**Kick-off: dipping robot for investment casting shell rooms**

Our foundry customers still dip wax pattern trees by hand or with single-purpose hoists. The work is heavy, and the shells vary with the operator. We need a floor-standing six-axis robot with a gripper for four trees. It dips them in ceramic slurry, drains them and turns them under falling sand. We plan 1,000 a year as a middle-priced product.

**The work**
- Four trees at a time, each up to 20 kg when coated, 445 mm long and 310 mm wide, with an M16 thread in the pouring cup.
- 300 kg payload at the tool flange, gripper included. The flange follows ISO 9409-1-160-11-M12, so that customers can fit other tools.
- Slurry tanks: centre 2.2 m from the robot's vertical axis, rim 1.2 m and slurry 1.1 m above the floor. The trees go fully under, and come out hanging straight with 50 mm to spare over the rim.
- Drum sander: the trees enter level, 1.8 m above the floor, with the tool flange 2.7 m from the vertical axis.
- Stations stand round the robot over 300°.
- The trees turn at 25 rpm or more while draining and sanding; reversing is allowed.
- The first three axes each reach 80°/s or more.

**Handling and safety**
- All four trees are exchanged in one go at a rack, without tools. They must stay held if the air fails.
- The arm holds its pose when power fails. Maintenance staff must then be able to move a stuck arm without mains.

**Site**
- Slurry drips and abrasive dust all day.
- Floor pad 1.25 m square; no more than 2,500 kg in all, without the 300 kg payload.
- The existing controller cabinet supplies 400 V three-phase and 24 V; the site has air at 6 bar.

Processes and suppliers are open.

---

**What the tank and the sander ask**

I start with the trees. From the wrist's centre to their tips I need about 1.29 m: 250 mm to the tool flange, 418 to the cross, 16 through it, 158 of stem, 6 of disc and 445 of tree. To lift them 50 mm over a 1.2 m rim, the wrist must stand 2.54 m above the floor, 2.2 m out.

I choose a shoulder 380 mm out and 780 mm above the base, a lower arm of 1,125 mm and a forearm of 1,270 mm, offset 165 mm at the elbow. That reaches 2,406 mm from the shoulder. Bolted to the floor, the arm would need √(1,820² + 1,763²) = 2,534 mm and fail. Longer links would cure that, but load the shoulder further. A pedestal 1,045 mm high cuts the need to 1,956 mm. At the sander the wrist is 2,070 mm from the shoulder, so the elbow is still well bent.

**The shoulder carries the most**

Outstretched, 300 kg at 2.66 m makes 7.8 kNm; with the arm's own weight I estimate 16.5 kNm. Without help, that takes a motor of 16,500 / (201 × 0.85) = 97 Nm. I prefer a 64 Nm motor, which gives 64 × 201 × 0.85 = 10.9 kNm, and a balancer.

A gas balancer would be smaller, but loses force through its seals. Mine has two nested steel springs in an iron can, swinging on trunnions behind the frame. They pull on a pin 130 mm from the shoulder axis. The rod moves 140 mm from upright to full forward lean, and the pull grows from about 17 to 67 kN. At full lean its lever is 128 mm, so it gives 8.6 kNm. The worst remainder, in between, is an estimated 10.8 kNm. That is hardly any margin. If the arm comes out 15% heavier, up to 0.15 × (16.5 − 7.8) = 1.3 kNm comes on top. For these 12.1 kNm axis 2 needs a motor of 12,100 / (201 × 0.85) = 71 Nm at the least, which will cost more; the weighed arm decides its final size.

**The other five drives**

Axis 1 has only inertia to fight. The payload at 3.04 m brings 2,770 kg·m², and I allow as much again for the arm. The peak of 110 × 171 × 0.8 = 15 kNm then reaches 80°/s in about half a second. Axis 3 carries 4.5 kNm from the payload and about 2.5 from the forearm, against 45 × 201 × 0.85 = 7.7 kNm. A forearm 15% heavier makes it 7.4, which the motor still carries.

At the wrist the level trees decide: 80 kg at 1.09 m is 855 Nm, and with gripper and drive I estimate 1,130 Nm. Axis 4 gives 26 × 52.7 × 0.965 = 1,320 Nm, and axis 5 1,500 Nm. Axis 6 gives 5.9 × 141 × 0.8 = 665 Nm, and its ratio lets the 4,500 rpm motor turn the trees at 190°/s.

Axes 1, 2, 3 and 6 get bought cycloidal reducers with their own main bearings. On axis 4 a motor in line would block the way of the cables. So the motor lies beside the tube and drives two spur stages, whose last wheel is hollow. Axis 5 has the same arrangement across the wrist, with larger wheels that set its motor back from the swinging hand. All motors are bought servos with resolvers and spring-applied brakes.

**Cables that turn with the arm**

A harness outside the arm would hang in slurry and sand, so it runs inside the base, the lower arm and the forearm. It lies open over the frame, round the elbow, and where the air hoses pass the wrist. Axis 1 turns ±170°. I clamp the cables in the base and hold them again on the frame, with more than 1 m free between, so they see at most 170°/m; I specify cables and hoses good for 180°/m. Seven clamps with rubber sleeves, and a grip in the wrist, keep the twist away from the plugs. The elbow loop is 840 mm long.

**Changing the trees**

Unscrewing four trees at the robot is slow. Instead, the cross and its shank form a hanger that slides over an 88.4 mm nose. A 20 mm bolt in the nose locks it. Air on the ring-shaped side of its 36 mm piston draws it with 0.6 × π/4 × (36² − 20²) = 420 N; a spring keeps it shot when the air fails. Hoses led round a flange that turns ±360° would need long loose loops over the slurry, so a bronze ring feeds the air through two channels between three O-rings.

**Iron, plate and plastic**

The links are ductile iron, sand-cast. Welding them would mean joining bearing seats, oil rooms and cable ways from many plates. Casting asks for 1.5° of draft, cores with wide openings, and 3 mm of stock on machined faces. The forearm is split into a shaft and a tube, so that each can stand under a milling spindle. Base and lower arm are too long for our mill, so their fits are roughed and then ground.

The covers of the gear cases, the cable bay and the balancer are cast aluminium. The pedestal is S235 box section and plate, welded; its top stays as rolled, and a stainless chock is ground to the gap under each foot of the base. The gears we make are 16MnCr5, hobbed and case-hardened. At 1,000 robots a year, moulds pay for the clamps, hood, sleeves and grommets.

The stop pin of axis 1 is meant to be the weak link. The drive's peak puts 15 kNm / 0.32 m = 47 kN on it, 121 mm above the thin end of its cone. In a 48 mm shank that is 525 MPa, which 42CrMo4 bears: quenched and tempered, it yields at 650. A crash should bend the pin and spare the casting; whether the seat holds and the bent pin still stops the arm is yet to be worked out.

Cassette seals with two dirt lips guard the outer joints of axes 4 and 5. Axis 6 and the air ring, nearest the slurry, have no such guard in the model yet and need one.

**Building and reaching it**

The pedestal is anchored first, then base, reducer 1, gear housing and frame go on. The lower arm drops between the frame's walls and is caught by reducer 2 and a support shaft. The balancer comes assembled from behind, with a press holding its springs until the eye is pinned. The upper arm is built on a bench and joined by thirty M12. The harness is then drawn through the finished arm and clamped with axis 1 at zero. Oil plugs, the covers of motors 1 to 4 and the board box stay reachable from outside.

**Against the brief**

- Payload, 300 kg at the flange: not assured with the 64 Nm motor, as axis 2 needs 10.8 of 10.9 kNm, or 12.1 with a heavier arm. To be tested warm with the 71 Nm one. Axis 3 suffices by estimate, at 7.0 of 7.7 kNm, or 7.4 with a heavier forearm.
- Four 20 kg trees: met, 1,130 of 1,320 Nm on axis 4.
- Tank and sander: met, with 1,956 and 2,070 mm needed of 2,406. To put the trees under, the wrist sinks to 1.95 m, 1,824 mm from the shoulder.
- Stations over 300°: met, 340°.
- Turning at 25 rpm: met, almost 32 rpm, reversing after two turns.
- First three axes at 80°/s: met, 100, 90 and 90°/s.
- Tool flange: met for tools that centre in its 100 mm pilot, with eleven M12 on a 160 mm circle. For tools that fit over the rim, the 224 mm turning disc needs the standard's 200 mm step.
- Exchange without tools, held without air: met by the hanger and its spring, which keeps 64 N on the bolt; the weight only loads it crosswise.
- Power failure: release met, holding to be tested. The brakes close, and that of axis 2 must hold up to 10,800 / 201 = 54 Nm, or 60 Nm with a heavier arm. The motor's specification must name that torque, and doesn't yet. Six guarded buttons release them from a battery clipped to the base. A loaded axis then sinks, so a hoist must hold the arm first.
- Supplies: met, 400 V, 24 V and 6 bar.
- Floor pad: met, 1.11 m over the foot plates. A metre up, the connectors overhang the pad by about 40 mm.
- Mass: met by estimate, 2,025 kg. The arm may come out 15% heavier, which still gives under 2,300 kg.
- Slurry and dust: to be tested. The cable tube through axis 1 is open at the top; what drips in leaves by a 10 mm hole. Drying slurry can block it and back up toward the 400 V connectors, so the base's bottom plate needs several wide drains, kept clear through the pedestal's hand holes.
- Price and yearly volume: not costed. Grinding the two longest castings will take time; those hours and the robot's cost must be calculated first.

Some weak spots stay open. The spur gears we make run unground, which leaves up to about 5 arcmin of play and, by estimate, no margin in flank pressure at rated torque. Before release the teeth must be calculated for their load cycles, and ground or widened if they fall short. Over the 470 mm from axis 5 to the nose's tip the play is 0.7 mm; the nose's 5 mm lead-in takes it up. In the last quarter degree of axis 3 the wrist can touch the lower arm at some angles of axis 4, so the controller must bar that corner. The machined edges of the castings still need a deburring step.

**A tight shoulder and a drain that can clog**

The model that follows still has the 64 Nm motor, the single 10 mm drain and the plain disc, and no dirt guard on axis 6 and the air ring. All four must change before its release.

design.py (build123d, millimetres) builds the pieces and their assembly, and ends with product, the parts list, where each made piece names the folder of its shop programs. Its other words: bodies: what moves as one, the first standing still; joins: how the copies of a body hold; joints: a tree, each at 0 in the pose drawn; stops: copies that meet at the end of a range; loops: pins that close a linkage; couples: gears, screws, belts and cables; springs: their two ends; cables: drawn only; order: each copy with the way it comes from, and how far; show: about six seconds of the product at work; stands: false if it is held, hung or bolted down; mounted: what a wall, door or bench holds; yearly: how many are made in a year; spec: the ratings, loads, sizes and flows of such a product; drives: what moves each axis; tools: tool points with their payload. Part 1 of 6:

FILE: design.py
"""Six-axis shell dipping robot on its pedestal, with a cross gripper and four pattern trees."""

import math
from collections import defaultdict
from functools import cache
from typing import NamedTuple

from build123d import *


# ---------------------------------------------------------------- skeleton
# Each link has x forward, y to the robot's left and z up when all axes stand at zero.
PEDESTAL_H = 1045
SHOULDER_X, SHOULDER_Z = 380, 780
ARM_LENGTH = 1125
ELBOW_OFFSET = 165
FOREARM_LENGTH = 1270
FLANGE_X = 250
POSE = {1: 138, 2: 3, 3: 47.5, 4: 86.5, 5: -86.5, 6: 45}
RANGES = {1: (-170, 170), 2: (-65, 85), 3: (-180, 70), 4: (-300, 300), 5: (-130, 130), 6: (-360, 360)}

BALANCER_Y = -115
TRUNNION_X, TRUNNION_Z = -354, 656
CRANK, CRANK_ANGLE = 130, 182
PIN_X, PIN_Z = CRANK * math.cos(math.radians(CRANK_ANGLE)), CRANK * math.sin(math.radians(CRANK_ANGLE))
CAN_TILT = math.degrees(math.atan2(SHOULDER_Z + PIN_Z - TRUNNION_Z, SHOULDER_X + PIN_X - TRUNNION_X))
PIN_DISTANCE = math.hypot(SHOULDER_X + PIN_X - TRUNNION_X, SHOULDER_Z + PIN_Z - TRUNNION_Z)

BASE = Pos(0, 0, PEDESTAL_H) * Rot(0, 0, -90)
FRAME = BASE * Rot(0, 0, POSE[1])
ARM = FRAME * Pos(SHOULDER_X, 0, SHOULDER_Z) * Rot(0, POSE[2], 0)
HOUSING = ARM * Pos(0, 0, ARM_LENGTH) * Rot(0, POSE[3], 0) * Pos(0, 0, ELBOW_OFFSET)
FOREARM = HOUSING * Rot(POSE[4], 0, 0)
WRIST = FOREARM * Pos(FOREARM_LENGTH, 0, 0)
TILT = WRIST * Rot(0, POSE[5], 0)
TOOL = TILT * Rot(POSE[6], 0, 0) * Pos(FLANGE_X, 0, 0) * Rot(0, 90, 0) * Rot(0, 0, 90)
CAN = FRAME * Pos(TRUNNION_X, BALANCER_Y, TRUNNION_Z) * Rot(0, -CAN_TILT, 0)

# ---------------------------------------------------------------- shop sizes
STOCK = 3  # on cast faces that are machined
DRAFT, MOULD_DRAFT = 1.5, 1
LEAD_IN = 0.8
RAMP = math.tan(math.radians(60))  # length of a 30 degree lead-in for an O-ring or a seal's lip, by its rise
MOTOR_RAMP, CASE_RAMP = 1, 1.6  # rise of those for the O-rings of motors and reducers
SEAL_RAMPS = {50: 1.75, 80: 2.25, 88: 5, 90: 2.25, 120: 2.75, 140: 3.5, 160: 3.5}  # and of those for lips, by the shaft, DIN 3760; 88 is the gripper's nose
PLAY, LARGE_PLAY = 0.04, 0.12  # comes off a spigot; the larger from 170 across
PRESS = 0.08  # goes on to a pressed piece
SEAT = 0.02  # goes on to a bearing's journal, k6 to m6, and comes off its bore, M7 to N7
FACE_MILL_D, END_MILL_D = 63, 19.05
DRILL_POINT = 0.3  # height of the 118 degree point, in diameters
PITCH = {3: 0.5, 4: 0.7, 5: 0.8, 6: 1, 8: 1.25, 10: 1.5, 12: 1.75, 16: 2, 20: 2.5, 24: 3}
CLEARANCE = {3: 3.4, 4: 4.5, 5: 5.5, 6: 6.6, 8: 9, 10: 11, 12: 13.5, 16: 17.5, 20: 22, 24: 25}
COUNTERBORE = {6: 11, 8: 15, 10: 17.5, 12: 20, 16: 26}
SHEET, GASKET, GASKET_GAP = 3.04, 2, 1.7
FOAM, FOAM_GAP = 6, 4
GROMMET_T, GROMMET_LIP, GROMMET_GRIP = 13, 2, 0.6
SHIM, SUPPORT_SHIM = 0.91, 1
PLUG_D, TAPER_PLUG_D, PLUG_PITCH = 20, 12, 1.5
DAMPER_L, DAMPER_W, DAMPER_H, DAMPER_PLATE, LUG_HALF = 48, 40, 40, 6, 25
OVERTRAVEL = 1  # degrees from the end of a range to its damper
DAMPER_STROKE = 4  # degrees by which the peak of axis 2 squeezes its damper
TOOLING_D = 9  # holes by which a casting is screwed to the fixture


# ---------------------------------------------------------------- places and patterns
def facing(way, x=0, y=0, z=0):
    """A place whose z looks along one of the link's axes."""
    normal = [(1 if way[0] == "+" else -1) * (way[1] == axis) for axis in "XYZ"]
    return Location(Plane((x, y, z), x_dir=(0, 1, 0) if way[1] == "X" else (1, 0, 0), z_dir=normal))


HERE, FLIP = Location(), Rot(180, 0, 0)


def up(z):
    return Pos(0, 0, z)


def polar(radius, angle):
    return radius * math.cos(math.radians(angle)), radius * math.sin(math.radians(angle))


def evenly(count, start=0.0):
    return [start + 360 * k / count for k in range(count)]


def spots(place, points):
    return [place * Pos(x, y) for x, y in points]


def circle_of(place, radius, angles):
    return spots(place, [polar(radius, angle) for angle in angles])


def corners(x, y):
    return [(x, y), (-x, y), (-x, -y), (x, -y)]


# ---------------------------------------------------------------- outlines: corners (x, y) or (x, y, radius), anticlockwise
def oblong(x0, x1, y0, y1, radius=0):
    return [(x0, y0, radius), (x1, y0, radius), (x1, y1, radius), (x0, y1, radius)]


def both_sides(half):
    """The upper half of an outline, mirrored about x."""
    return [*half, *[(x, -y, *radius) for x, y, *radius in reversed(half)]]


def patterned(points, angles):
    """An outline's corners, turned to each of the angles."""
    return [[(x * c - y * s, x * s + y * c, *radius) for x, y, *radius in points] for c, s in (polar(1, angle) for angle in angles)]


def hull(x0, r0, x1, r1):
    """Two circles on the x axis and their tangents."""
    lean = math.asin((r0 - r1) / (x1 - x0))
    return both_sides([(x1 + r1, r1 * math.tan(math.pi / 4 - lean / 2), r1), (x0 - r0, r0 * math.tan(math.pi / 4 + lean / 2), r0)])


def segments(points):
    """The lines (start, end) and arcs (start, middle, end) of an outline."""
    bends = []
    for before, (x, y, *radius), after in zip(points[-1:] + points[:-1], points, points[1:] + points[:1]):
        corner = Vector(x, y)
        back, ahead = (Vector(*before[:2]) - corner).normalized(), (Vector(*after[:2]) - corner).normalized()
        if radius and radius[0]:
            half = math.radians(back.get_angle(ahead)) / 2
            leg, rise = radius[0] / math.tan(half), radius[0] / math.sin(half) - radius[0]
            bends.append((corner + back * leg, corner + (back + ahead).normalized() * rise, corner + ahead * leg))
        else:
            bends.append((corner,))
    runs = [run for bend, following in zip(bends, bends[1:] + bends[:1]) for run in (bend, (bend[-1], following[0]))]
    return [run for run in runs if (run[0] - run[-1]).length > 1e-6]


def sketch(points):
    with BuildSketch() as profile:
        with BuildLine():
            for run in segments(points):
                if len(run) == 2:
                    Line(*run)
                else:
                    ThreePointArc(*run)
        make_face()
    return profile.face()


# ---------------------------------------------------------------- features that add metal
def pad(place, points, height, edge=0, draft=DRAFT):
    """An outline extruded with draft; its far edge is rounded."""
    with BuildPart() as body:
        extrude(sketch(points), height, dir=(0, 0, 1), taper=draft)
        if edge:
            fillet(body.faces().sort_by(Axis.Z)[-1].edges(), edge)
    return place * body.solid()


def prism(place, points, height):
    return pad(place, points, height, draft=0)


def wall(y0, y1, points, edge=0, draft=DRAFT):
    """An outline in x and z, extruded from y0 to y1."""
    if y1 < y0:
        return pad(facing("-Y", y=y0), points, y0 - y1, edge, draft)
    return pad(facing("+Y", y=y0), [(x, -z, *radius) for x, z, *radius in reversed(points)], y1 - y0, edge, draft)


def spun(place, profile):
    """A profile in radius and z, revolved about the place's z."""
    with BuildPart() as body:
        revolve(Plane.XZ * sketch(profile), Axis.Z)
    return place * body.solid()


def barrel(place, d, z0, z1, bore=0):
    return spun(place, oblong(bore / 2, d / 2, z0, z1))


def boss(place, d, height, edge=3, slope=0.12):
    """A drafted round boss whose top lies at the place."""
    return spun(place, [(0, -height), (d / 2 + slope * height, -height), (d / 2, 0, edge), (0, 0)])


def lofted(sections, ruled=False):
    with BuildPart() as body:
        loft([place * sketch(points) for place, points in sections], ruled=ruled)
    return body.solid()


# ---------------------------------------------------------------- machined features; a place's z points out of the metal
def lead_in(r, outward, ramp):
    rise, slope = (ramp, RAMP) if ramp else (LEAD_IN, 1)
    return [(r, -rise * slope), (r + outward * (rise + 0.2 / slope), 0.2)]


class Land(NamedTuple):
    """A faced ring or disc."""

    name: str
    place: Location
    d: float
    inner: float = 0

    def solids(self):
        return [barrel(self.place, self.d, 0, STOCK + 1, self.inner)]


class Flat(NamedTuple):
    """A faced rectangle."""

    name: str
    place: Location
    length: float
    width: float
    cutter: float = FACE_MILL_D

    def solids(self):
        return [prism(self.place, oblong(-self.length / 2, self.length / 2, -self.width / 2, self.width / 2, self.cutter / 2), STOCK + 1)]


class Rim(NamedTuple):
    """The faced rim of a case, given by its middle line."""

    name: str
    place: Location
    line: list

    def solids(self):
        with BuildPart() as cut:
            with BuildSketch():
                add(sketch(self.line))
                offset(amount=FACE_MILL_D / 2)
            extrude(amount=STOCK + 1)
        return [self.place * cut.solid()]


class Recess(NamedTuple):
    """A bore with a flat floor, opened from the cored diameter inner; a fit is H7 and has a lead-in, or a ramp for an O-ring."""

    name: str
    place: Location
    d: float
    depth: float
    inner: float = 0
    fit: bool = True
    ramp: float = 0

    def solids(self):
        r = self.d / 2
        mouth = lead_in(r, 1, self.ramp) if self.fit else [(r, 0.2)]
        return [spun(self.place, [(0, -self.depth), (r, -self.depth), *mouth, (0, 0.2)])]


class Spigot(NamedTuple):
    """A round pilot with a lead-in, or a ramp for a seal; its shoulder reaches to the diameter outer."""

    name: str
    place: Location
    d: float
    depth: float
    outer: float
    ramp: float = 0

    def solids(self):
        r, far = self.d / 2, self.outer / 2
        return [spun(self.place, [(r, -self.depth), (far, -self.depth), (far, 0.2), *lead_in(r, -1, self.ramp)[::-1]])]


class Flank(NamedTuple):
    """A face that looks along the place's x, cut with the side of a mill."""

    name: str
    place: Location
    length: float
    depth: float

    def solids(self):
        return [prism(self.place * up(-self.depth), oblong(0, 3 * STOCK, -self.length / 2, self.length / 2), self.depth)]


class Holes(NamedTuple):
    """Drilled holes; thread and reamed are the tapped and the reamed length, sink a counterbore's diameter and depth."""

    name: str
    places: list
    d: float
    depth: float
    thread: float = 0
    pitch: float = 0
    sink: tuple = ()
    reamed: float = 0

    @property
    def drill(self):
        return round(self.d - self.pitch + 0.001, 1) if self.thread else round(self.d - (0.2 if self.d <= 13 else 0.5) * bool(self.reamed), 1)

    def solids(self):
        r, core = self.d / 2, self.drill / 2
        full = self.thread or self.reamed
        profile = [(0, -self.depth - DRILL_POINT * self.drill), (core, -self.depth), *([(core, -full), (r, -full)] if full else [])]
        profile += [(r, -self.sink[1]), (self.sink[0] / 2, -self.sink[1]), (self.sink[0] / 2, 2)] if self.sink else [(r, 2)]
        hole = spun(HERE, [*dict.fromkeys(profile), (0, 2)])
        return [place * hole for place in self.places]

    def seats(self, grip=0):
        """Where the screws' heads bear."""
        return [place * up(grip - (self.sink[1] if self.sink else 0)) for place in self.places]

    def threads(self):
        return [thread(False, self.d, place, -self.thread, self.pitch) for place in self.places if self.thread]


def thread(male, d, place, length, pitch=0):
    return {"male": male, "d": d, "pitch": pitch or PITCH[d], "from": list(place.position), "to": list((place * up(length)).position)}


def tapped(name, places, d, engaged, depth=0, pitch=0):
    pitch = pitch or PITCH[d]
    length = math.ceil(engaged + 2 * pitch)
    return Holes(name, places, d, depth or math.ceil(length + 2 * pitch), length, pitch)


def cleared(name, places, screw, depth, sunk=0):
    return Holes(name, places, CLEARANCE[screw], depth + 1, sink=(COUNTERBORE[screw], sunk) if sunk else ())


def doweled(name, places, d, depth, beyond=1):
    return Holes(name, places, d, depth + 3, reamed=depth + beyond)


def ports(name, places, depth=0):
    return tapped(name, places, PLUG_D, 15, depth, PLUG_PITCH)


def small_ports(name, places, wall):
    return tapped(name, places, TAPER_PLUG_D, 11, wall + 6, PLUG_PITCH)


def zero_marks(*places):
    """Two of these dimples face each other across a joint at its zero; that sets the turn count, and the resolver's angle from the works calibration does the rest."""
    return Holes("zero marks", list(places), 4, 1)


def damper_seats(axis, radius, z, low, high):
    """Two dampers stand between the angles low and high, at which a lug meets them; each seat's z looks at its lug, and its x outward."""
    return [axis * Rot(0, 0, angle) * facing(look, radius, side * (LUG_HALF + DAMPER_H), z) for angle, look, side in ((low, "-Y", 1), (high, "+Y", -1))]


CLAMP_SCREWS = [(-38, 0), (38, 0)]


def harness_holes(clamp, earth=None):
    return [tapped("clamp screws", spots(clamp, CLAMP_SCREWS), 8, 10), *([tapped("earth screw", [earth], 6, 9)] if earth else [])]


def by_name(*features):
    return {feature.name: feature for feature in features}


def machined(body, features, hollows=()):
    with BuildPart() as piece:
        add(body)
        for hollow in hollows:
            add(hollow, mode=Mode.SUBTRACT)
        for kinds in ((Land, Flat, Rim, Flank), (Recess, Spigot), Holes):
            if cuts := [solid for feature in features.values() if isinstance(feature, kinds) for solid in feature.solids()]:
                add(cuts, mode=Mode.SUBTRACT, clean=False)
    return piece.part


class Turned(NamedTuple):
    """A turned blank: steps (diameter, length) outside and inside, upward from z = start; every outer corner has a lead-in, and the one at z = seal a ramp for a lip."""

    outer: list
    inner: list = []
    start: float = 0
    seal: float | None = None

    @property
    def end(self):
        return self.start + sum(length for _, length in self.outer)

    def contour(self, inside=False):
        steps, way = (self.inner or [(0, self.end - self.start)], -1) if inside else (self.outer, 1)
        points, z = [], self.start
        for k, (d, length) in enumerate(steps):
            first, last = [d > 0 and (not 0 <= n < len(steps) or way * (d - steps[n][0]) > 2 * LEAD_IN) for n in (k - 1, k + 1)]
            r = d / 2
            for end, broken, into in ((z, first, 1), (z + length, last, -1)):
                rise, slope = (SEAL_RAMPS[round(d)], RAMP) if broken and round(end, 3) == self.seal and not inside else (LEAD_IN, 1)
                points += [(r - way * rise, end), (r, end + into * rise * slope)][::into] if broken else [(r, end)]
            z += length
        return points

    def solid(self):
        return spun(HERE, self.contour() + self.contour(inside=True)[::-1])


class Plate(NamedTuple):
    """A flat blank: its outline, round holes (x, y, diameter) and windows."""

    outline: list
    thickness: float
    holes: list = []
    windows: list = []

    def solid(self):
        with BuildPart() as plate:
            with BuildSketch():
                add(sketch(self.outline))
                for x, y, d in self.holes:
                    with Locations((x, y)):
                        Circle(d / 2, mode=Mode.SUBTRACT)
                for window in self.windows:
                    add(sketch(window), mode=Mode.SUBTRACT)
            extrude(amount=self.thickness)
        return plate.part


def sized(points, d):
    return [(x, y, d) for x, y in points]


class Gear(NamedTuple):
    """Involute spur teeth from z0 to z1; a gap lies on +x."""

    module: float
    teeth: int
    shift: float
    z0: float
    z1: float
    backlash: float = 0.1
    pressure_angle: float = 20

    @property
    def tip_d(self):
        return round(self.module * (self.teeth + 2 + 2 * self.shift), 2)

    def solid(self):
        angle, pitch_r = math.radians(self.pressure_angle), self.module * self.teeth / 2
        base_r, root_r, tip_r = pitch_r * math.cos(angle), pitch_r - self.module * (1.25 - self.shift), self.tip_d / 2
        thickness = self.module * (math.pi / 2 + 2 * self.shift * math.tan(angle)) - self.backlash

        def half(r):
            roll = math.acos(min(base_r / r, 1))
            return math.degrees(thickness / (2 * pitch_r) + math.tan(angle) - angle - math.tan(roll) + roll)

        low = max(base_r, root_r)
        shares = [(0, 0.04, 0.15), (0.15, 0.3, 0.5), (0.5, 0.75, 1)] if self.teeth < 20 else [(0, 0.5, 1)]
        arcs = [[low + share * (tip_r - low) for share in arc] for arc in shares]
        with BuildPart() as gear:
            with BuildSketch(Plane.XY.offset(self.z0)):
                with BuildLine():
                    edges = []
                    for middle in evenly(self.teeth, 180 / self.teeth):
                        for side in (-1, 1):
                            edges += [Edge.make_three_point_arc(*[polar(r, middle + side * half(r)) for r in radii]) for radii in arcs]
                            if low > root_r:
                                edges.append(Edge.make_line(*[polar(r, middle + side * half(low)) for r in (root_r, low)]))
                        edges.append(Edge.make_three_point_arc(*[polar(tip_r, middle + side * half(tip_r)) for side in (-1, 0, 1)]))
                        edges.append(Edge.make_line(polar(root_r, middle + half(low)), polar(root_r, middle + 360 / self.teeth - half(low))))
                    add(edges)
                make_face()
            extrude(amount=self.z1 - self.z0)
        return gear.solid()


def toothed(blank, gear):
    """The blank with the gear's teeth cut in its rim."""
    with BuildPart() as piece:
        add(blank)
        add(barrel(HERE, gear.tip_d + 2, gear.z0, gear.z1) - gear.solid(), mode=Mode.SUBTRACT)
    return piece.part


# ================================================================ pedestal
PEDESTAL_HALF = 368
POST, POST_WALL, POST_R = 76.2, 6.35, 8
FOOT_HALF, FOOT_T, FOOT_NOSE = 185, 19.05, -12
TOP_T, CHOCK_T = 38.1, 3
POST_LENGTH = PEDESTAL_H - CHOCK_T - TOP_T - FOOT_T
RAIL_LENGTH = 2 * (PEDESTAL_HALF - POST)
GUSSET_INSET = 10
ANCHORS, JACKS = [(-85, 155), (155, -85), (46, 46)], [(-138, 92), (92, -138)]
BASE_BOLTS = [point for angle in (37.5, 50, 58) for point in corners(*polar(372, angle))]
BASE_DOWELS = [polar(372, angle) for angle in (43.75, 223.75)]

FOOT = Plate([(-FOOT_HALF, -FOOT_HALF, 12), (FOOT_HALF, -FOOT_HALF, 12), (FOOT_HALF, FOOT_NOSE, 12), (FOOT_NOSE, FOOT_HALF, 12), (-FOOT_HALF, FOOT_HALF, 12)], FOOT_T, sized(ANCHORS, CLEARANCE[20]))
FOOT_CUTS = by_name(tapped("jack bolts", spots(up(FOOT_T), JACKS), 16, FOOT_T))
GUSSET = Plate([(0, 0), (176, 0), (176, 14, 10), (30, 484, 30), (0, 484)], 12.7)
SIDE_HALF = [(303, 36, 4), (303, 925, 4), (140, 925, 14), (140, 1028, 4)]  # its notches leave a hand hole under each foot of the robot
SIDE_PLATE = Plate([*SIDE_HALF, *[(-x, z, radius) for x, z, radius in reversed(SIDE_HALF)]], 6.35, windows=[oblong(-90, 90, 120, 437, 14)])
TOP_OPENING = 656  # the base's bottom plate comes off through it
TOP_PLATE = Plate(oblong(-PEDESTAL_HALF, PEDESTAL_HALF, -PEDESTAL_HALF, PEDESTAL_HALF, POST_R), TOP_T, [(0, 0, TOP_OPENING)])
TOP_CUTS = by_name(tapped("base bolts", spots(up(TOP_T), BASE_BOLTS), 24, TOP_T), doweled("dowels", spots(up(TOP_T), BASE_DOWELS), 20, 19, 3))
# The welded pedestal fits no mill, so its top isn't faced. The gap under each foot of the base is measured on the anchored pedestal,
# and a chock is ground to it, within 0.05, so that the bolts don't twist the casting
CHOCK = Plate([(286, 194, 4), (330, 212, 12), (270, 296, 100), (194, 348, 12), (164, 304, 4), (238, 256, 200)], CHOCK_T, [*sized(BASE_BOLTS[::4], CLEARANCE[24]), *sized(BASE_DOWELS[:1], 21)])


def box_section(length):
    with BuildPart() as tube:
        with BuildSketch():
            RectangleRounded(POST, POST, POST_R)
            RectangleRounded(POST - 2 * POST_WALL, POST - 2 * POST_WALL, POST_R - POST_WALL, mode=Mode.SUBTRACT)
        extrude(amount=length)
    return tube.part


def make_post():
    return box_section(POST_LENGTH)


def make_rail():
    return box_section(RAIL_LENGTH)


def make_foot_plate():
    return machined(FOOT.solid(), FOOT_CUTS)


def make_gusset():
    return GUSSET.solid()


def make_side_plate():
    return SIDE_PLATE.solid()


def make_top_plate():
    return machined(TOP_PLATE.solid(), TOP_CUTS)


def make_chock():
    return CHOCK.solid()


# ================================================================ base
SLAB_Z0, SLAB_Z1, BLOCK_Z, HUMP_Z, NECK_Z = 8, 80, 118, 174, 238
BASE_PLAN = both_sides([(378, 212, 200), (212, 364, 200), (-400, 354, 20)])
BASE_DOME = [(0, 60), (335, 60), (335, 76), (216, 112, 50), (203, 160, 40), (168, 188, 14), (172, 212), (222, 212, 4), (222, NECK_Z + STOCK), (0, NECK_Z + STOCK)]
NECK_BORE = 270  # the neck bears the 45 kNm of an emergency stop
BASE_ROOM = [(0, -10), (298, -10), (298, 30), (325, 30, 10), (325, 60, 10), (202, 98, 40), (186, 150, 30), (NECK_BORE / 2, 176, 20), (NECK_BORE / 2, 270), (0, 270)]
BOX_Z0, BOX_Z1, BOX_HALF = 14, 222, 346
BOX_FOOT_X, BOX_TOP_X = (-605, -335), (-638, -385)
BOX_LEAN = math.degrees(math.atan2(BOX_FOOT_X[0] - BOX_TOP_X[0], BOX_Z1 + STOCK - BOX_Z0))
BOX_TOP = Pos(sum(BOX_TOP_X) / 2, 0, BOX_Z1)
BOX_REAR = Pos(BOX_FOOT_X[0], 0, BOX_Z0) * Rot(0, -BOX_LEAN, 0) * facing("-X", z=105)
LID_SCREWS = [(x, y) for x in (-112, 112) for y in (-300, -100, 100, 300)] + [(0, -332), (0, 332)]
LID_OUTLINE, LID_OPENING = oblong(-125, 125, -345, 345, 30), oblong(-100, 100, -320, 320, 24)
PANEL_SCREWS = [(x, y) for x in (-240, 0, 240) for y in (-72, 72)]
PANEL_OUTLINE, PANEL_OPENING = oblong(-255, 255, -85, 85, 6), oblong(-228, 228, -58, 58, 16)
POWER_INLETS, ROUND_INLETS = {"Main power inlet": -27, "Wrist power inlet": 27}, {"Signal inlet": (150, 0), "Release inlet": (105, 0)}
POWER_INLET_SCREWS, EARTH_STUD, AIR_INLETS = corners(65, 16), (200, 0), [(-140, 0), (-185, 0)]
INLET_FIXINGS = [(x, y + shift) for shift in POWER_INLETS.values() for x, y in POWER_INLET_SCREWS]
FLOOR_SCREWS = [polar(310, angle) for angle in evenly(8, 22.5)]
STOP_ANGLE = 75  # of the lug on the gear housing; the pin stands opposite
STOP_PIN, STOP_SEAT_D, STOP_SEAT = Pos(*polar(320, STOP_ANGLE + 180), HUMP_Z), 56, 65
BASE_CLAMP, BASE_EARTH = Pos(-432, 0, 38) * Rot(0, 0, 90), Pos(-500, 200, 38) * Rot(0, 0, 180)
BRACKET_SEAT, BRACKET_SCREWS = Pos(0, 335, BLOCK_Z), [(-70, -40), (55, -40)]
REDUCER_1_SCREWS = circle_of(up(NECK_Z), 207, evenly(24, 7.5))
REDUCER_1_PILOT = 320
REDUCER_1_PILOT_H, REDUCER_1_DOWEL = 8, Pos(0, -182, NECK_Z)
# The oil of axis 1 drains from the bottom of its reducer, past an O-ring 24 x 4 and down two drillings in a cast rib, to the plug in the base's side
BASE_DRAIN, DRAIN_MOUTH, DRAIN_RING_GAP = facing("+Y", 0, 362, 55), Pos(0, 141, NECK_Z - REDUCER_1_PILOT_H), 3.1
DRAIN_RIB, DRAIN_RIB_W = [(119, NECK_Z - 6), (119, 215), (153, 37, 16), (335, 37), (335, NECK_Z - 6)], 42  # y, z
SPOT_DEPTH = 2

# The base is too large for the mill, so the reducer's face and pilot, the feet and the stop pin's seat are roughed and then ground
BASE_CUTS = by_name(
    Holes("tooling holes", spots(up(SLAB_Z1), both_sides([(352, 110), (-312, 172)])), TOOLING_D, SLAB_Z1 + 5),
    *[Flat(f"foot {k + 1}", facing("-Z", x, y), 290, 190, END_MILL_D) for k, (x, y) in enumerate(corners(275, 280))],
    Land("neck face", up(NECK_Z), 456, NECK_BORE - 10),
    Rim("lid face", BOX_TOP, oblong(-112, 112, -332, 332, 26)),
    Recess("reducer pilot", up(NECK_Z), REDUCER_1_PILOT, REDUCER_1_PILOT_H + 1, 2 * DRAIN_RIB[0][0]),
    Recess("drain ring seat", DRAIN_MOUTH * up(-1), 32, DRAIN_RING_GAP - 1, fit=False),
    Recess("stop pin seat", STOP_PIN, STOP_SEAT_D, STOP_SEAT),
    Holes("bolts", spots(up(SLAB_Z1), BASE_BOLTS), CLEARANCE[24], SLAB_Z1 + 1, sink=(50, SPOT_DEPTH)),
    tapped("reducer screws", REDUCER_1_SCREWS, 12, 26),
    doweled("reducer dowel", [REDUCER_1_DOWEL], 8, 12, 3),
    doweled("dowels", spots(FLIP, [(x, -y) for x, y in BASE_DOWELS]), 20, 20, 3),
    tapped("lid screws", spots(BOX_TOP, LID_SCREWS), 6, 12),
    tapped("panel screws", spots(BOX_REAR * up(FOAM_GAP), PANEL_SCREWS), 6, 9),
    tapped("floor screws", spots(facing("-Z", z=SLAB_Z0), FLOOR_SCREWS), 6, 12),
    tapped("bracket screws", spots(BRACKET_SEAT, BRACKET_SCREWS), 10, 21),
    tapped("stop pin screw", [STOP_PIN * facing("+X", STOP_SEAT_D / 2 + 25, z=-STOP_SEAT / 2)], 8, 25),
    *harness_holes(BASE_CLAMP, BASE_EARTH),
    Holes("drain shaft", [DRAIN_MOUTH * up(-DRAIN_RING_GAP) * Rot(11, 0, 0) * up(2)], 20, 180),
    ports("drain", [BASE_DRAIN], 185),
    tapped("drain guard threads", [facing("+Y", x, 360, z) for x, z in ((0, 20), (-28, 66))], 6, 9),
    Holes("datum holes", [Pos(375, 149, 50) * Rot(0, 0, 10) * facing("+X"), facing("+Y", -573, BOX_HALF, 80)], 5, 3),
)


def leaning_box(z0, foot, z1, top, half, radius):
    with BuildPart() as box:
        add(wall(half, -half, [(foot[0], z0), (foot[1], z0), (top[1], z1), (top[0], z1)], draft=0))
        fillet(box.edges().filter_by_position(Axis.Z, z0 + 1, z1 - 1), radius)
    return box.part


@cache
def base_skin():
    with BuildPart() as base:
        add(pad(up(-STOCK), BASE_PLAN, SLAB_Z1 + STOCK, edge=10))
        for relief in (oblong(-450, 450, -190, 190), oblong(-150, 150, -400, 400)):
            add(prism(up(-10), relief, SLAB_Z0 + 10), mode=Mode.SUBTRACT)
        add(barrel(HERE, 680, -10, SLAB_Z0), mode=Mode.SUBTRACT)
        add(spun(HERE, BASE_DOME))
        for y0, y1 in ((215, 356), (-356, -215)):
            add(pad(up(62), oblong(-150, 110, y0, y1, 22), BLOCK_Z - 62, edge=6))
        add(pad(up(62), oblong(-400, -170, -110, 110, 20), 58, edge=22))  # over the cable tunnel
        add(pad(up(62), oblong(-400, -280, -150, 150, 40), 76, edge=20))  # and over its mouth
        add(boss(Pos(-328, 76, 142), 44, 8, 2))
        add(pad(STOP_PIN * up(-70), oblong(-54, 54, -45, 50, 26), 70, edge=4))
        add(boss(STOP_PIN * up(STOCK - STOP_SEAT) * FLIP, STOP_SEAT_D - 10, STOP_SEAT, 0, 0.03), mode=Mode.SUBTRACT)
        add(boss(BASE_CUTS["drain"].places[0], 38, 14, 2))
        add(leaning_box(BOX_Z0, BOX_FOOT_X, BOX_Z1 + STOCK, BOX_TOP_X, BOX_HALF, 30))
        add([barrel(place, 12, -FOAM_GAP - 2, 0) for place in BASE_CUTS["panel screws"].places])  # the panel stops on them
    return base.part


@cache
def base_hollows():
    with BuildPart() as box_room:
        add(leaning_box(26, (-591, -348), 198, (-618, -389), BOX_HALF - 10, 20))
        add([pad(BASE_CLAMP * up(-14), oblong(-50, 50, -12, 12, 8), 14), boss(BASE_EARTH, 24, 14)], mode=Mode.SUBTRACT)
    with BuildPart() as room:
        add(spun(HERE, BASE_ROOM))
        add(prism(up(34), sum(quartered([(330, -155, 20), (330, 155, 20)]), []), 24))
        add(prism(up(44), oblong(-130, 90, -328, 328, 20), 38))
        add(prism(facing("+X", -DRAIN_RIB_W / 2), DRAIN_RIB, DRAIN_RIB_W), mode=Mode.SUBTRACT)
    return [
        room.part,
        *[prism(place, [(-420, 250), (-315, 250, 15), (-232, 334, 8), (-420, 334)], 28) for place in (up(30), up(58) * FLIP)],
        prism(facing("-X", -210), oblong(-95, 95, -92, -30, 18), 210),
        prism(facing("-X", -296), oblong(-120, 120, -122, -30, 18), 124),
        box_room.part,
        prism(BOX_TOP * up(-40), LID_OPENING, 70),
        prism(BOX_REAR * up(-35), PANEL_OPENING, 60),
    ]


def make_base():
    return machined(base_skin(), BASE_CUTS, base_hollows())


WEEP_D = 10  # what drips down the centre tube runs out here, below the sill of the cable tunnel
BOTTOM_PLATE = Plate(oblong(-322, 322, -322, 322, 322), SHEET, [*sized(FLOOR_SCREWS, CLEARANCE[6]), (0, 0, WEEP_D)])
BOX_LID = Plate(LID_OUTLINE, SHEET, sized(LID_SCREWS, CLEARANCE[6]))
LID_GASKET = Plate(LID_OUTLINE, GASKET, BOX_LID.holes, [LID_OPENING])
PANEL_GASKET = Plate(PANEL_OUTLINE, FOAM, sized(PANEL_SCREWS, 13), [PANEL_OPENING])  # foam, for a wall that is left as cast
CONNECTOR_PANEL = Plate(PANEL_OUTLINE, SHEET, [*sized([*PANEL_SCREWS, EARTH_STUD], CLEARANCE[6]), *sized(INLET_FIXINGS, CLEARANCE[4]), *sized(AIR_INLETS, 16.4), *sized(ROUND_INLETS.values(), 20.4)],
                        [oblong(-56, 56, y - 17.5, y + 17.5, 3) for y in POWER_INLETS.values()])


def make_bottom_plate():
    return BOTTOM_PLATE.solid()


def make_box_lid():
    return BOX_LID.solid()


def make_lid_gasket():
    return LID_GASKET.solid()


def make_panel_gasket():
    return PANEL_GASKET.solid()


def make_connector_panel():
    return CONNECTOR_PANEL.solid()


BRACKET_T, BRACKET_BEND = 4.76, 6
BRACKET_RISE = BRACKET_T + BRACKET_BEND
BRACKET_FOOT = [(-118, -BRACKET_RISE), (-118, -66, 6), (90, -66, 6), (90, -20, 6), (0, -20, 3), (0, -BRACKET_RISE)]
BRACKET_WEB = [(0, BRACKET_RISE), (0, 34), (-92, 224, 5), (-162, 202, 5), (-118, 34), (-118, BRACKET_RISE)]
SIGHT_X, SIGHT_Z, SIGHT_D = -137, 194, 6  # a pointed rod through this hole meets the zero mark of axis 1


def make_calibration_bracket():
    with BuildPart() as bracket:
        add(Plate(BRACKET_FOOT, BRACKET_T, sized(BRACKET_SCREWS, CLEARANCE[10])).solid())
        revolve(bracket.faces().sort_by(Axis.Y)[-1], Axis((0, -BRACKET_RISE, BRACKET_RISE), (1, 0, 0)), 90)
        add(wall(0, -BRACKET_T, BRACKET_WEB, draft=0))
        add(barrel(facing("-Y", SIGHT_X, 0, SIGHT_Z), SIGHT_D, 0, BRACKET_T), mode=Mode.SUBTRACT)
    return bracket.part


STOP_SHANK_D, STOP_SHANK_L, STOP_TAPER = 48, 142, 12


class Tapered(Turned):
    """A turned pin whose foot runs into its shank by a cone."""

    def contour(self, inside=False):
        (foot_d, foot), (shank_d, _) = self.outer
        steps = super().contour(inside)
        return steps if inside else [*steps[:2], (foot_d / 2, self.start + foot), (shank_d / 2, self.start + foot + STOP_TAPER), *steps[-2:]]


# Its shank is thinner than its foot: it bears the drive's peak, but a crash bends it before its seat in the base gives way, and it is replaced
STOP_PIN_BLANK = Tapered([(STOP_SEAT_D - PLAY, STOP_SEAT), (STOP_SHANK_D, STOP_SHANK_L)], start=-STOP_SEAT)


def make_stop_pin():
    return machined(STOP_PIN_BLANK.solid(), {})


# ================================================================ servo motors, which the housings are shaped round
class Motor(NamedTuple):
    side: float
    flange: float
    pilot: float
    circle: float
    screw: int
    stator: float
    brake: float
    cover: float
    shaft: float
    cover_screws: int
    power_plug: str = "Power plug"

    def screws(self, place):
        return circle_of(place, self.circle / 2, evenly(4, 45))

    def cover_holes(self, place):
        return circle_of(place, self.side / 2 - 8, evenly(self.cover_screws))


LARGE = Motor(176, 15, 114.3, 200, 12, 230, 55, 35, 35, 7, "Large power plug")
LONG = LARGE._replace(stator=330)
MEDIUM = Motor(142, 18, 130, 165, 10, 200, 48, 27, 32, 4)
SMALL = Motor(84, 8, 80, 100, 6, 145, 48, 22, 16, 4)
PILOT_H = 8


def motor_cover_blank(motor):
    return Turned([(motor.side - 4, 5), (motor.side - 28, motor.cover - 5)], [(motor.side - 36, motor.cover - 4), (0, 4)])


def motor_cover_cuts(motor):
    return by_name(cleared("screws", motor.cover_holes(up(5)), 5, 5))


def make_large_motor_cover():
    return machined(motor_cover_blank(LARGE).solid(), motor_cover_cuts(LARGE))


def make_medium_motor_cover():
    return machined(motor_cover_blank(MEDIUM).solid(), motor_cover_cuts(MEDIUM))


def make_small_motor_cover():
    return machined(motor_cover_blank(SMALL).solid(), motor_cover_cuts(SMALL))


# ================================================================ axis 1: gear housing and centre tube
SKIRT_Z, CASE_1_Z, CHAMBER_Z, DECK_Z = 298, 340, 375, 400
CASE_1_D = 380
CENTRE_GEAR, PINION_1 = Gear(2.5, 108, 0, 352, 372), Gear(2.5, 24, 0, 27, 49)
MOTOR_1_Y = CENTRE_GEAR.module * (CENTRE_GEAR.teeth + PINION_1.teeth) / 2
MOTOR_1_SEAT = Pos(0, MOTOR_1_Y, DECK_Z)
DECK_ANGLES = evenly(24, 127.5)[:20]  # four are left out under the motor
CASE_1_CIRCLE, FRAME_CIRCLE, DECK_DOWELS = 172, 243, [(246, 0), (-246, 0)]
DECK_PORTS = circle_of(up(DECK_Z - 5), 92, (20, 160, 230, 310))
RIB_R, RIB_ANGLES = 274, [angle for angle in evenly(24) if angle not in (STOP_ANGLE, 270)]
CENTRE_TUBE_D, CENTRE_TUBE_TRACK = 90, 26  # its lower end is the oil seal's track, DIN 3760: 55 HRC, and ground without lead
GEAR_HOUSING_PROFILE = [(40, CHAMBER_Z), (149, CHAMBER_Z, 4), (151, CASE_1_Z - STOCK), (186, CASE_1_Z - STOCK), (187, 328), (194, 328), (196, 285), (205, 285, 3), (207, 386, 8), (227, 386, 8),
                        (229, SKIRT_Z), (260, SKIRT_Z), (263, DECK_Z + STOCK), (39, DECK_Z + STOCK)]

GEAR_HOUSING_CUTS = by_name(
    Holes("tooling holes", DECK_PORTS, TOOLING_D, 28),
    Land("deck", up(DECK_Z), 662, 60),
    Recess("motor pilot", MOTOR_1_SEAT, LARGE.pilot, PILOT_H + 2, ramp=MOTOR_RAMP),
    Recess("pinion pocket", MOTOR_1_SEAT * up(-PILOT_H - 2), 70, 42, fit=False),
    Recess("tube seat", up(DECK_Z), CENTRE_TUBE_D + 2, 26, 78),
    Recess("reducer pilot", facing("-Z", z=328), CASE_1_D, CASE_1_Z - 328, 286),
    cleared("reducer screws", circle_of(up(DECK_Z), CASE_1_CIRCLE, DECK_ANGLES), 12, DECK_Z - CASE_1_Z + STOCK, 14),
    cleared("frame screws", circle_of(facing("-Z", z=SKIRT_Z), FRAME_CIRCLE, [-angle for angle in DECK_ANGLES]), 12, DECK_Z - SKIRT_Z, 14),
    tapped("motor screws", LARGE.screws(MOTOR_1_SEAT), 12, 25),
    doweled("dowels", spots(up(DECK_Z), DECK_DOWELS), 12, 15),
    tapped("extra stops", [Rot(0, 0, angle) * facing("+X", RIB_R - 1, 0, 335) for angle in RIB_ANGLES], 12, 14),
    tapped("oil ports", DECK_PORTS, PLUG_D, 20, pitch=PLUG_PITCH),
    zero_marks(Rot(0, 0, 120) * facing("+X", RIB_R - 1.5, 0, BLOCK_Z + SIGHT_Z)),
)


@cache
def gear_housing_skin():
    top, height = facing("-Z", z=DECK_Z + STOCK), DECK_Z + STOCK - SKIRT_Z
    with BuildPart() as housing:
        add(spun(HERE, GEAR_HOUSING_PROFILE))
        rib = pad(top, oblong(245, RIB_R + 1, -19, 19, 7), height)
        add([Rot(0, 0, angle) * rib for angle in RIB_ANGLES])
        add(Rot(0, 0, 270) * pad(top, oblong(240, 286, -43, 43, 6), height))  # calibration pad
        add(Rot(0, 0, STOP_ANGLE) * pad(top, oblong(245, 330, -25, 25, 7), height))  # stop lug
        add([boss(place * FLIP, 38, 10, 2) for place in DECK_PORTS], mode=Mode.SUBTRACT)
    return housing.part


def make_gear_housing():
    return machined(gear_housing_skin(), GEAR_HOUSING_CUTS)


CENTRE_TUBE_BLANK = Turned([(CENTRE_TUBE_D, 147), (CENTRE_TUBE_D + 2 + PRESS, 25), (100, 5)], [(80, 177)], DECK_Z - 172, seal=DECK_Z - 172)


def make_centre_tube():
    return machined(CENTRE_TUBE_BLANK.solid(), {})


# ================================================================ frame
FLOOR_Z0, FLOOR_Z1 = 406, 445
WALL_Y0, WALL_Y1, HUB_Y = -305, -365, -378
RING_Y0, RING_Y1, RING_R = 30, 130, 275
POST_Y0, POST_Y1, BOARD_BOX_Y = 80, 135, 250
CRADLE_X, EAR_GAP, EAR_SCREW_Y, EAR_SCREW_Z = -283, 203, 86, 22
CASE_2_D, CASE_2_CIRCLE = 430, 245
SUPPORT_Y = -325  # the shoulder behind the support bearing
ACCESS = facing("-Y", SHOULDER_X + PIN_X, WALL_Y1 - 2, SHOULDER_Z + PIN_Z)
BOARD_SEAT = facing("+Y", -185, BOARD_BOX_Y, 575)
BOARD_COVER_SCREWS = [(x, y) for x in (-66, 66) for y in (-100, 0, 100)]
BOARD_OPENING, BOARD_CABLE_WAY = oblong(-56, 56, -107, 107, 12), facing("+Y", -165, POST_Y0, 502)
BOARD_POSTS, BOARD_PLATE_SCREWS = BOARD_SEAT * Pos(0, -37, -106), [(0, -56), (0, 56)]
FLOOR_CLAMP = Pos(215, -55, FLOOR_Z1) * Rot(0, 0, 70)
MOTOR_CLAMP = Pos(150, 200, FLOOR_Z1)  # it keeps the twist of axis 1 from the plugs of motors 1 and 2
FRAME_EARTH = Pos(150, -130, FLOOR_Z1)
SHOULDER_LUGS = (-38.6, 153.6)  # on the lower arm, about axis 2
SIDE_WALL = [(CRADLE_X - STOCK, 540), (-173, 520, 45), (-173, 403, 20), (278, 403, 300), (425, 424, 170), (473, 560, 200), (482, 922, 104), (130, 778, 700), (CRADLE_X - STOCK, 764)]
WALL_POCKET = [(-150, 450, 25), (260, 450, 100), (400, 490, 25), (430, 670, 25), (180, 670, 25), (160, 745, 25), (-150, 735, 25)]
WALL_BEND = [(235, WALL_Y1 - 1), (235, -400), (520, -400), (520, -338), (268, -354, 80)]
WALL_BAND = [(-330, [(-400, 398), (290, 398, 200), (450, 440, 60), (520, 640), (520, 990), (-400, 990)]), (-368, [(-400, 460), (262, 460, 200), (400, 525, 160), (500, 680), (500, 990), (-400, 990)])]
FLOOR_SECTION = [(-168, FLOOR_Z0 + 1), (276, FLOOR_Z0 + 1, 300), (412, 430, 135), (444, 505), (420, 512), (388, 462, 95), (270, FLOOR_Z1, 200), (-168, FLOOR_Z1)]
RING_WEB = [(185, 420), (425, 428, 30), (590, 612), (380, 700), (150, 650), (185, 560, 100)]
# The ring's web ends at the rear in a post as wide as the ring, which is blended into the floor.
# Its skin sees 85 MPa at the rated torque of axis 2, and swings from +120 to -140 at the peak
HEEL, HEEL_H, HEEL_BLEND = oblong(130, 222, RING_Y0 + 1, RING_Y1 - 3, 30), 235, 30

HEEL_POCKET, HEEL_POCKET_DEPTH = [(174, FLOOR_Z1 + 1, 16), (208, FLOOR_Z1 + 1, 16), (208, 562, 20), (164, 614, 9)], 46  # it keeps the post's walls under 60
EAR_PAD = [(CRADLE_X - STOCK, WALL_Y1 + 40), (CRADLE_X - STOCK + 1, WALL_Y1 - 3), (-249, WALL_Y1 - 3), (-220, WALL_Y1 + 0.5), (-220, WALL_Y1 + 12)]  # the wall swells to the cradle ear's face
LIFT_BOSSES = spots(facing("-Y", y=HUB_Y), [(-122, 425), (122, 425)])
WALL_BOSSES = spots(facing("-Y", y=HUB_Y), [(-113, 622), (113, 622)])


def on_axis_2(way, y):
    return facing(way, SHOULDER_X, y, SHOULDER_Z)


def ear_place(side):
    """Where a cradle ear stands on the frame; side is -1 on the right and 1 on the left."""
    return facing("+Y" if side > 0 else "-Y", TRUNNION_X, BALANCER_Y + side * EAR_GAP, TRUNNION_Z)


SHOULDER_DAMPERS = damper_seats(on_axis_2("+Y", RING_Y0), 240, -DAMPER_W / 2 - 1, SHOULDER_LUGS[0] + RANGES[2][1] + OVERTRAVEL, SHOULDER_LUGS[1] + RANGES[2][0] - OVERTRAVEL)
EAR_FOOT = facing("+X", CRADLE_X - TRUNNION_X, 0, EAR_SCREW_Z)
EAR_SCREWS = [(-EAR_SCREW_Y, 0), (EAR_SCREW_Y, 0)]

FRAME_CUTS = by_name(
    Holes("floor drains", spots(up(FLOOR_Z1), [(250, -250), (-150, -275), (262, -110), (128, 250)]), TOOLING_D, 60),
    Holes("tooling holes", spots(facing("-Y", y=WALL_Y1), [(-57, 743), (9, 743), (37, 612), (60, 612)]), TOOLING_D, 62),
    Land("underside", facing("-Z", z=DECK_Z), 540, 250),
    Land("reducer face", on_axis_2("+Y", RING_Y1), 560, 410),
    Recess("reducer pilot", on_axis_2("+Y", RING_Y1), CASE_2_D, 26, CASE_2_D - 2 * STOCK, ramp=CASE_RAMP),
    Flat("board box face", BOARD_SEAT * Pos(0, -10), 190, 276, END_MILL_D),
    Flank("left cradle face", facing("+Y", CRADLE_X, POST_Y1 + 2, 655) * Rot(0, 0, 180), 250, 65),
    Land("hub face", on_axis_2("-Y", HUB_Y), 140),
    Recess("support bearing seat", on_axis_2("-Y", HUB_Y), 90 - SEAT, SUPPORT_Y - HUB_Y, 60),
    Recess("support seal seat", on_axis_2("-Y", SUPPORT_Y), 68, 22, 60),
    Recess("access cap seat", ACCESS, 82, 20, 72),
    Flank("right cradle face", facing("-Y", CRADLE_X, WALL_Y1 - 4, 655) * Rot(0, 0, 180), 250, 67),
    tapped("gear housing screws", circle_of(facing("-Z", z=DECK_Z), FRAME_CIRCLE, [-angle for angle in DECK_ANGLES]), 12, 22),
    doweled("dowels", spots(facing("-Z", z=DECK_Z), DECK_DOWELS), 12, 15, 3),
    tapped("reducer screws", circle_of(on_axis_2("+Y", RING_Y1), CASE_2_CIRCLE, evenly(24, 7.5)), 16, 30, RING_Y1 - RING_Y0 + 2),
    tapped("damper screws", SHOULDER_DAMPERS, 8, 10),
    tapped("ear screws", [place for side in (-1, 1) for place in spots(ear_place(side) * EAR_FOOT * FLIP, EAR_SCREWS)], 16, 28),
    doweled("ear dowels", [ear_place(side) * EAR_FOOT * FLIP for side in (-1, 1)], 12, 15, 3),
    tapped("board cover screws", spots(BOARD_SEAT, BOARD_COVER_SCREWS), 6, 12),
    tapped("board plate screws", spots(BOARD_POSTS, BOARD_PLATE_SCREWS), 6, 9),
    *harness_holes(FLOOR_CLAMP, FRAME_EARTH),
    tapped("motor clamp screws", spots(MOTOR_CLAMP, CLAMP_SCREWS), 8, 10),
    tapped("fork lift threads", LIFT_BOSSES, 20, 30),
    tapped("equipment threads", WALL_BOSSES, 12, 20),
    tapped("calibration threads", spots(facing("-Y", y=WALL_Y1 - 4), [(-13, 424), (13, 424)]), 6, 10),
    Holes("lever hole", circle_of(on_axis_2("-Y", HUB_Y), 50, [250]), 5, 5),
    zero_marks(on_axis_2("-Y", RING_Y0) * Pos(0, 227)),
)


@cache
def frame_skin():
    with BuildPart() as side:
        add(wall(WALL_Y0, WALL_Y1, SIDE_WALL, edge=12))
        add(prism(up(380), WALL_BEND, 600), mode=Mode.SUBTRACT)
        add(lofted([(facing("-Y", y=y), points) for y, points in [(-300, WALL_BAND[0][1]), *WALL_BAND]], ruled=True), mode=Mode.INTERSECT)
        add(wall(WALL_Y0 + 1, WALL_Y0 - 28, WALL_POCKET, edge=10), mode=Mode.SUBTRACT)
        add(boss(on_axis_2("-Y", HUB_Y - STOCK), 116, 52, 8, 0.25))
        add(boss(ACCESS, 106, 36, 5, 0.4))
        add(pad(ACCESS * Rot(0, 0, CRANK_ANGLE - 180) * up(-30), oblong(44, 84, -13, 13), 27, edge=5, draft=8))  # a rib joins it to the hub
        add([boss(place, 44, 22, 5, 0.25) for place in WALL_BOSSES])
        for x, y in ((-122, HUB_Y), (0, WALL_Y1 - 4), (122, HUB_Y)):
            add(wall(-318, y, oblong(x - 28, x + 28, 401, 462, 22), edge=5))
        add(prism(up(554), EAR_PAD, 196))
    with BuildPart() as heel:
        add(barrel(HERE, 580, FLOOR_Z1 - 20, FLOOR_Z1))
        add(prism(up(FLOOR_Z1), HEEL, HEEL_H))
        fillet(heel.faces().filter_by(Plane.XY).sort_by(Axis.Z)[1].inner_wires()[0].edges(), HEEL_BLEND)
    with BuildPart() as frame:
        add(spun(HERE, [(0, DECK_Z - STOCK), (266, DECK_Z - STOCK), (268, FLOOR_Z0), (295, FLOOR_Z0, 6), (295, FLOOR_Z1, 10), (0, FLOOR_Z1)]))
        add(wall(110, -315, FLOOR_SECTION, draft=0))
        add([side.part, heel.part])
        add(boss(on_axis_2("+Y", RING_Y1 + STOCK), 2 * RING_R - 4, RING_Y1 + STOCK - RING_Y0, 0, 0.025))
        add(wall(RING_Y0 + 4, RING_Y0 + 56, RING_WEB, edge=10))
        add(wall(RING_Y0 + 6, RING_Y0 + 44, oblong(400, 452, 419, 470, 4), edge=2))  # calibration lug
        wedge = [(SHOULDER_DAMPERS[k] * Pos(side * (DAMPER_L / 2 + 1), 0)).position for k, side in ((0, 1), (0, -1), (1, -1), (1, 1))]
        add(wall(RING_Y0 + 1, RING_Y0 - DAMPER_W - 1, [(corner.X, corner.Z) for corner in wedge], draft=0))  # both dampers stand on it
        add([wall(RING_Y0 + 20, RING_Y1 - 22, oblong(x - 12, x + 12, 432, top, 4)) for x, top in ((300, 540), (380, 530))])  # ribs
        add(prism(facing("+X", 208), [(60, 432), (172, 432), (172, 450), (126, 540), (126, 572), (60, 572)], 30))  # buttress
        add(wall(RING_Y1 + HEEL_BLEND, RING_Y1 - HEEL_POCKET_DEPTH, HEEL_POCKET, edge=6), mode=Mode.SUBTRACT)
        add(wall(POST_Y0, POST_Y1, [(-258, 420), (-190, 420), (-205, 764, 25), (CRADLE_X - STOCK, 764), (CRADLE_X - STOCK, 540), (-258, 510)]))
        add(wall(POST_Y0 + 3, BOARD_BOX_Y + STOCK, oblong(-268, -104, 432, 707, 22)))
    return frame.part


@cache
def frame_hollows():
    with BuildPart() as board_room:
        add(prism(BOARD_SEAT * up(-112), BOARD_OPENING, 140))
        add(wall(POST_Y0 + 20, BOARD_BOX_Y - 24, oblong(-228, -118, 448, 692, 14), draft=0))
        add([boss(place, 18, 46, 1, 0.05) for place in FRAME_CUTS["board plate screws"].places], mode=Mode.SUBTRACT)
    return [
        barrel(HERE, 250, DECK_Z - 20, FLOOR_Z1 + HEEL_BLEND),
        prism(MOTOR_1_SEAT * up(-20), oblong(-96, 96, -96, 96, 14), 70),
        prism(MOTOR_1_SEAT * up(-20), oblong(-96, 96, 0, 110), 20 + FLOOR_Z0 - DECK_Z),
        barrel(on_axis_2("+Y", RING_Y0), CASE_2_D + 10, -10, 75),
        barrel(on_axis_2("+Y", RING_Y0), CASE_2_D - 2 * STOCK, 60, 130),
        barrel(on_axis_2("-Y", WALL_Y0), 60, -10, 100),
        barrel(ACCESS, 72, -72, 30),
        barrel(facing("-Y", -212, WALL_Y0, 705), 56, -10, 90),  # lifting hole
        board_room.part,
        barrel(BOARD_CABLE_WAY, 64, -10, 80),
    ]


def make_frame():
    return machined(frame_skin(), FRAME_CUTS, frame_hollows())


EAR_T, EAR_GRIP, BALANCER_BEARING_T = 50, 48, 28
EAR_OUTLINE = both_sides([(CRADLE_X - TRUNNION_X + STOCK, 108), (20, 108, 10), (20, 66, 6), (-66, 66, 64)])
EAR_CUTS = by_name(
    Recess("bearing seat", FLIP, 90 + SEAT, BALANCER_BEARING_T + 3),  # H7: the ear slides over the bearing, which is pressed on to its trunnion
    Recess("relief", FLIP * up(-BALANCER_BEARING_T - 3), 72, 4, fit=False),
    Flat("foot", EAR_FOOT, 280, 90),
    doweled("dowel", [EAR_FOOT], 12, 15),
    cleared("screws", spots(EAR_FOOT * FLIP * up(EAR_GRIP + STOCK), EAR_SCREWS), 16, EAR_GRIP + 2 * STOCK, STOCK),
    tapped("jacking thread", [up(EAR_T)], 12, 20),
)


@cache
def cradle_ear_skin():
    return pad(HERE, EAR_OUTLINE, EAR_T, edge=4)


def make_cradle_ear():
    return machined(cradle_ear_skin(), EAR_CUTS)


CARRIER_2_D, CARRIER_2_CIRCLE, CARRIER_2_ANGLES = 370, 155, evenly(18, 3)
CASE_2_FLANGE, MOTOR_FLANGE_T, MOTOR_FLANGE_H, MOTOR_FLANGE_CIRCLE = 30, 18, 35, 203
MOTOR_FLANGE_PORTS = circle_of(up(MOTOR_FLANGE_T), 160, (0, 90, 270))  # level, drain and fill
MOTOR_FLANGE_PROFILE = [(54, 16), (70, 16, 8), (86, 2, 8), (171, 2), (173, -7), (188, -7), (189, -STOCK), (222, -STOCK), (221, MOTOR_FLANGE_T, 4), (136, MOTOR_FLANGE_T, 6),
                        (124, MOTOR_FLANGE_H + STOCK), (53, MOTOR_FLANGE_H + STOCK)]
MOTOR_FLANGE_CUTS = by_name(
    Holes("tooling holes", MOTOR_FLANGE_PORTS, TOOLING_D, 20),
    Land("motor face", up(MOTOR_FLANGE_H), 264, 96),
    Recess("motor pilot", up(MOTOR_FLANGE_H), LARGE.pilot, 21, 106, ramp=MOTOR_RAMP),
    Spigot("reducer pilot", facing("-Z", z=-7), CARRIER_2_D + 1 - LARGE_PLAY, 7, 450),
    cleared("screws", circle_of(up(MOTOR_FLANGE_T), MOTOR_FLANGE_CIRCLE, evenly(12, 15)), 8, MOTOR_FLANGE_T, SPOT_DEPTH),
    tapped("motor screws", LARGE.screws(up(MOTOR_FLANGE_H)), 12, 15),
    tapped("oil ports", MOTOR_FLANGE_PORTS, PLUG_D, 16, pitch=PLUG_PITCH),
)


def motor_flange_skin():
    return spun(HERE, MOTOR_FLANGE_PROFILE)


def make_motor_flange():
    return machined(motor_flange_skin(), MOTOR_FLANGE_CUTS)


CHEEK_Y, CHEEK_SEAT = -297, 32  # the lower arm's right cheek
SUPPORT_BEARING_T = 21.75  # 30210
SUPPORT_SHAFT_BLANK = Turned([(50 - 0.02, CHEEK_SEAT + 2), (50 + SEAT, CHEEK_Y - SUPPORT_Y + SUPPORT_BEARING_T + SUPPORT_SHIM - 2), (62, 7)], [(CLEARANCE[16], 72), (28, 17.75)], seal=0)
BEARING_CAP_BLANK = Turned([(90 - SEAT + PRESS, 14), (78, 2)], [(80, 4), (0, 12)], -14)
ACCESS_CAP_BLANK = Turned([(82 + PRESS, 12), (28, 4)], [(72, 4), (0, 12)], -14)
CAP_CUTS = by_name(tapped("puller thread", [up(2)], TAPER_PLUG_D, 12, pitch=PLUG_PITCH))


def make_support_shaft():
    return machined(SUPPORT_SHAFT_BLANK.solid(), {})


def make_bearing_cap():
    return machined(BEARING_CAP_BLANK.solid(), CAP_CUTS)


def make_access_cap():
    return machined(ACCESS_CAP_BLANK.solid(), CAP_CUTS)


# Two screws draw each clamp down on its saddle, and squeeze a rubber sleeve by 2 across on to the cables; the barrel-shaped bore keeps the sleeve in
CLAMP_T, CLAMP_POST_D, CLAMP_EAR, CLAMP_RISE = 20, 16, 24, 36
CLAMP_BORE, CLAMP_CROWN, CLAMP_WALL, CLAMP_SQUEEZE = 63, 1.5, 3, 2
CLAMP_SEATS = spots(facing("+Y", 0, CLAMP_EAR), CLAMP_SCREWS)
CLAMP_PLATE, CLAMP_PLATE_SCREWS = Plate(oblong(-48, 48, -19, 19, 8), 9.53), [(0, -10), (0, 10)]  # it carries the clamp in the lower arm's head
CLAMP_PLATE_CUTS = by_name(tapped("screws", spots(up(CLAMP_PLATE.thickness), CLAMP_SCREWS + CLAMP_PLATE_SCREWS), 8, CLAMP_PLATE.thickness))


def make_clamp_plate():
    return machined(CLAMP_PLATE.solid(), CLAMP_PLATE_CUTS)


def crowned(d):
    return spun(HERE, both_sides([(d / 2, 1), (d / 2 - CLAMP_CROWN, CLAMP_T / 2), (0, CLAMP_T / 2)]))


def clamp_holes(look, post_h):
    return [boss(place, CLEARANCE[8], post_h, 0, 0.018) for place in spots(facing(look) * up(post_h), CLAMP_SCREWS)]


def clamp_half(look, post_h):
    """A moulded arch between two posts for the screws, with a rib over its back."""
    joint, reach = facing(look), CLAMP_SCREWS[1][0]
    with BuildPart() as half:
        add(barrel(HERE, CLAMP_BORE + 2 * CLAMP_WALL, -CLAMP_T, CLAMP_T))
        add(pad(joint, oblong(-reach, reach, -CLAMP_T / 2, CLAMP_T / 2), CLAMP_RISE, draft=MOULD_DRAFT), mode=Mode.INTERSECT)
        add(lofted([(joint * up(z), oblong(-x, x, -t / 2, t / 2)) for z, x, t in ((0, reach, 3.6), (post_h - 1, reach - 6, 2.7), (CLAMP_RISE, post_h - 6, 2.4))], ruled=True))
        add([boss(place, CLAMP_POST_D, post_h, 0, 0.018) for place in spots(joint * up(post_h), CLAMP_SCREWS)])
        add([crowned(CLAMP_BORE), *clamp_holes(look, post_h)], mode=Mode.SUBTRACT)
    return half.part


def make_harness_clamp():
    return clamp_half("+Y", CLAMP_EAR)


def make_clamp_saddle():
    return clamp_half("-Y", CLAMP_RISE)


# ---------------------------------------------------------------- the measurement board stays in its box, sockets outward; the cover carries the release board and the battery
BOARD_T, STANDOFF = 1.6, 12
RELEASE_Y, BATTERY_Y = -28, -84
MEASURING_HOLES, RELEASE_HOLES, BATTERY_HOLES = corners(44, 40), corners(44, 25), [(-42, 0), (42, 0)]
BUTTONS = [(x, y) for y in (-13, 13) for x in (-26, 0, 26)]
RESOLVER_SOCKETS = [(x, y) for y in (-38, -28) for x in (-22, 0, 22)]
SUPPLY_SOCKET, BATTERY_SOCKET, BRAKE_SOCKET, HEADER_H = (38, -15), (-28, 39), (0, 0), 6
MEASUREMENT_BOARD = Plate(oblong(-50, 50, -46, 46, 3), BOARD_T, sized(MEASURING_HOLES, 3.2))
BRAKE_RELEASE_BOARD = Plate(oblong(-50, 50, -31, 31, 3), BOARD_T, sized(RELEASE_HOLES, 3.2))
COVER_FIXINGS = [(x, y + shift) for shift, holes in ((RELEASE_Y, RELEASE_HOLES), (BATTERY_Y, BATTERY_HOLES)) for x, y in holes]
BOARD_PLATE = Plate(oblong(-52, 52, -64, 64, 8), SHEET, [*sized(BOARD_PLATE_SCREWS, CLEARANCE[6]), *sized(MEASURING_HOLES, CLEARANCE[3])])
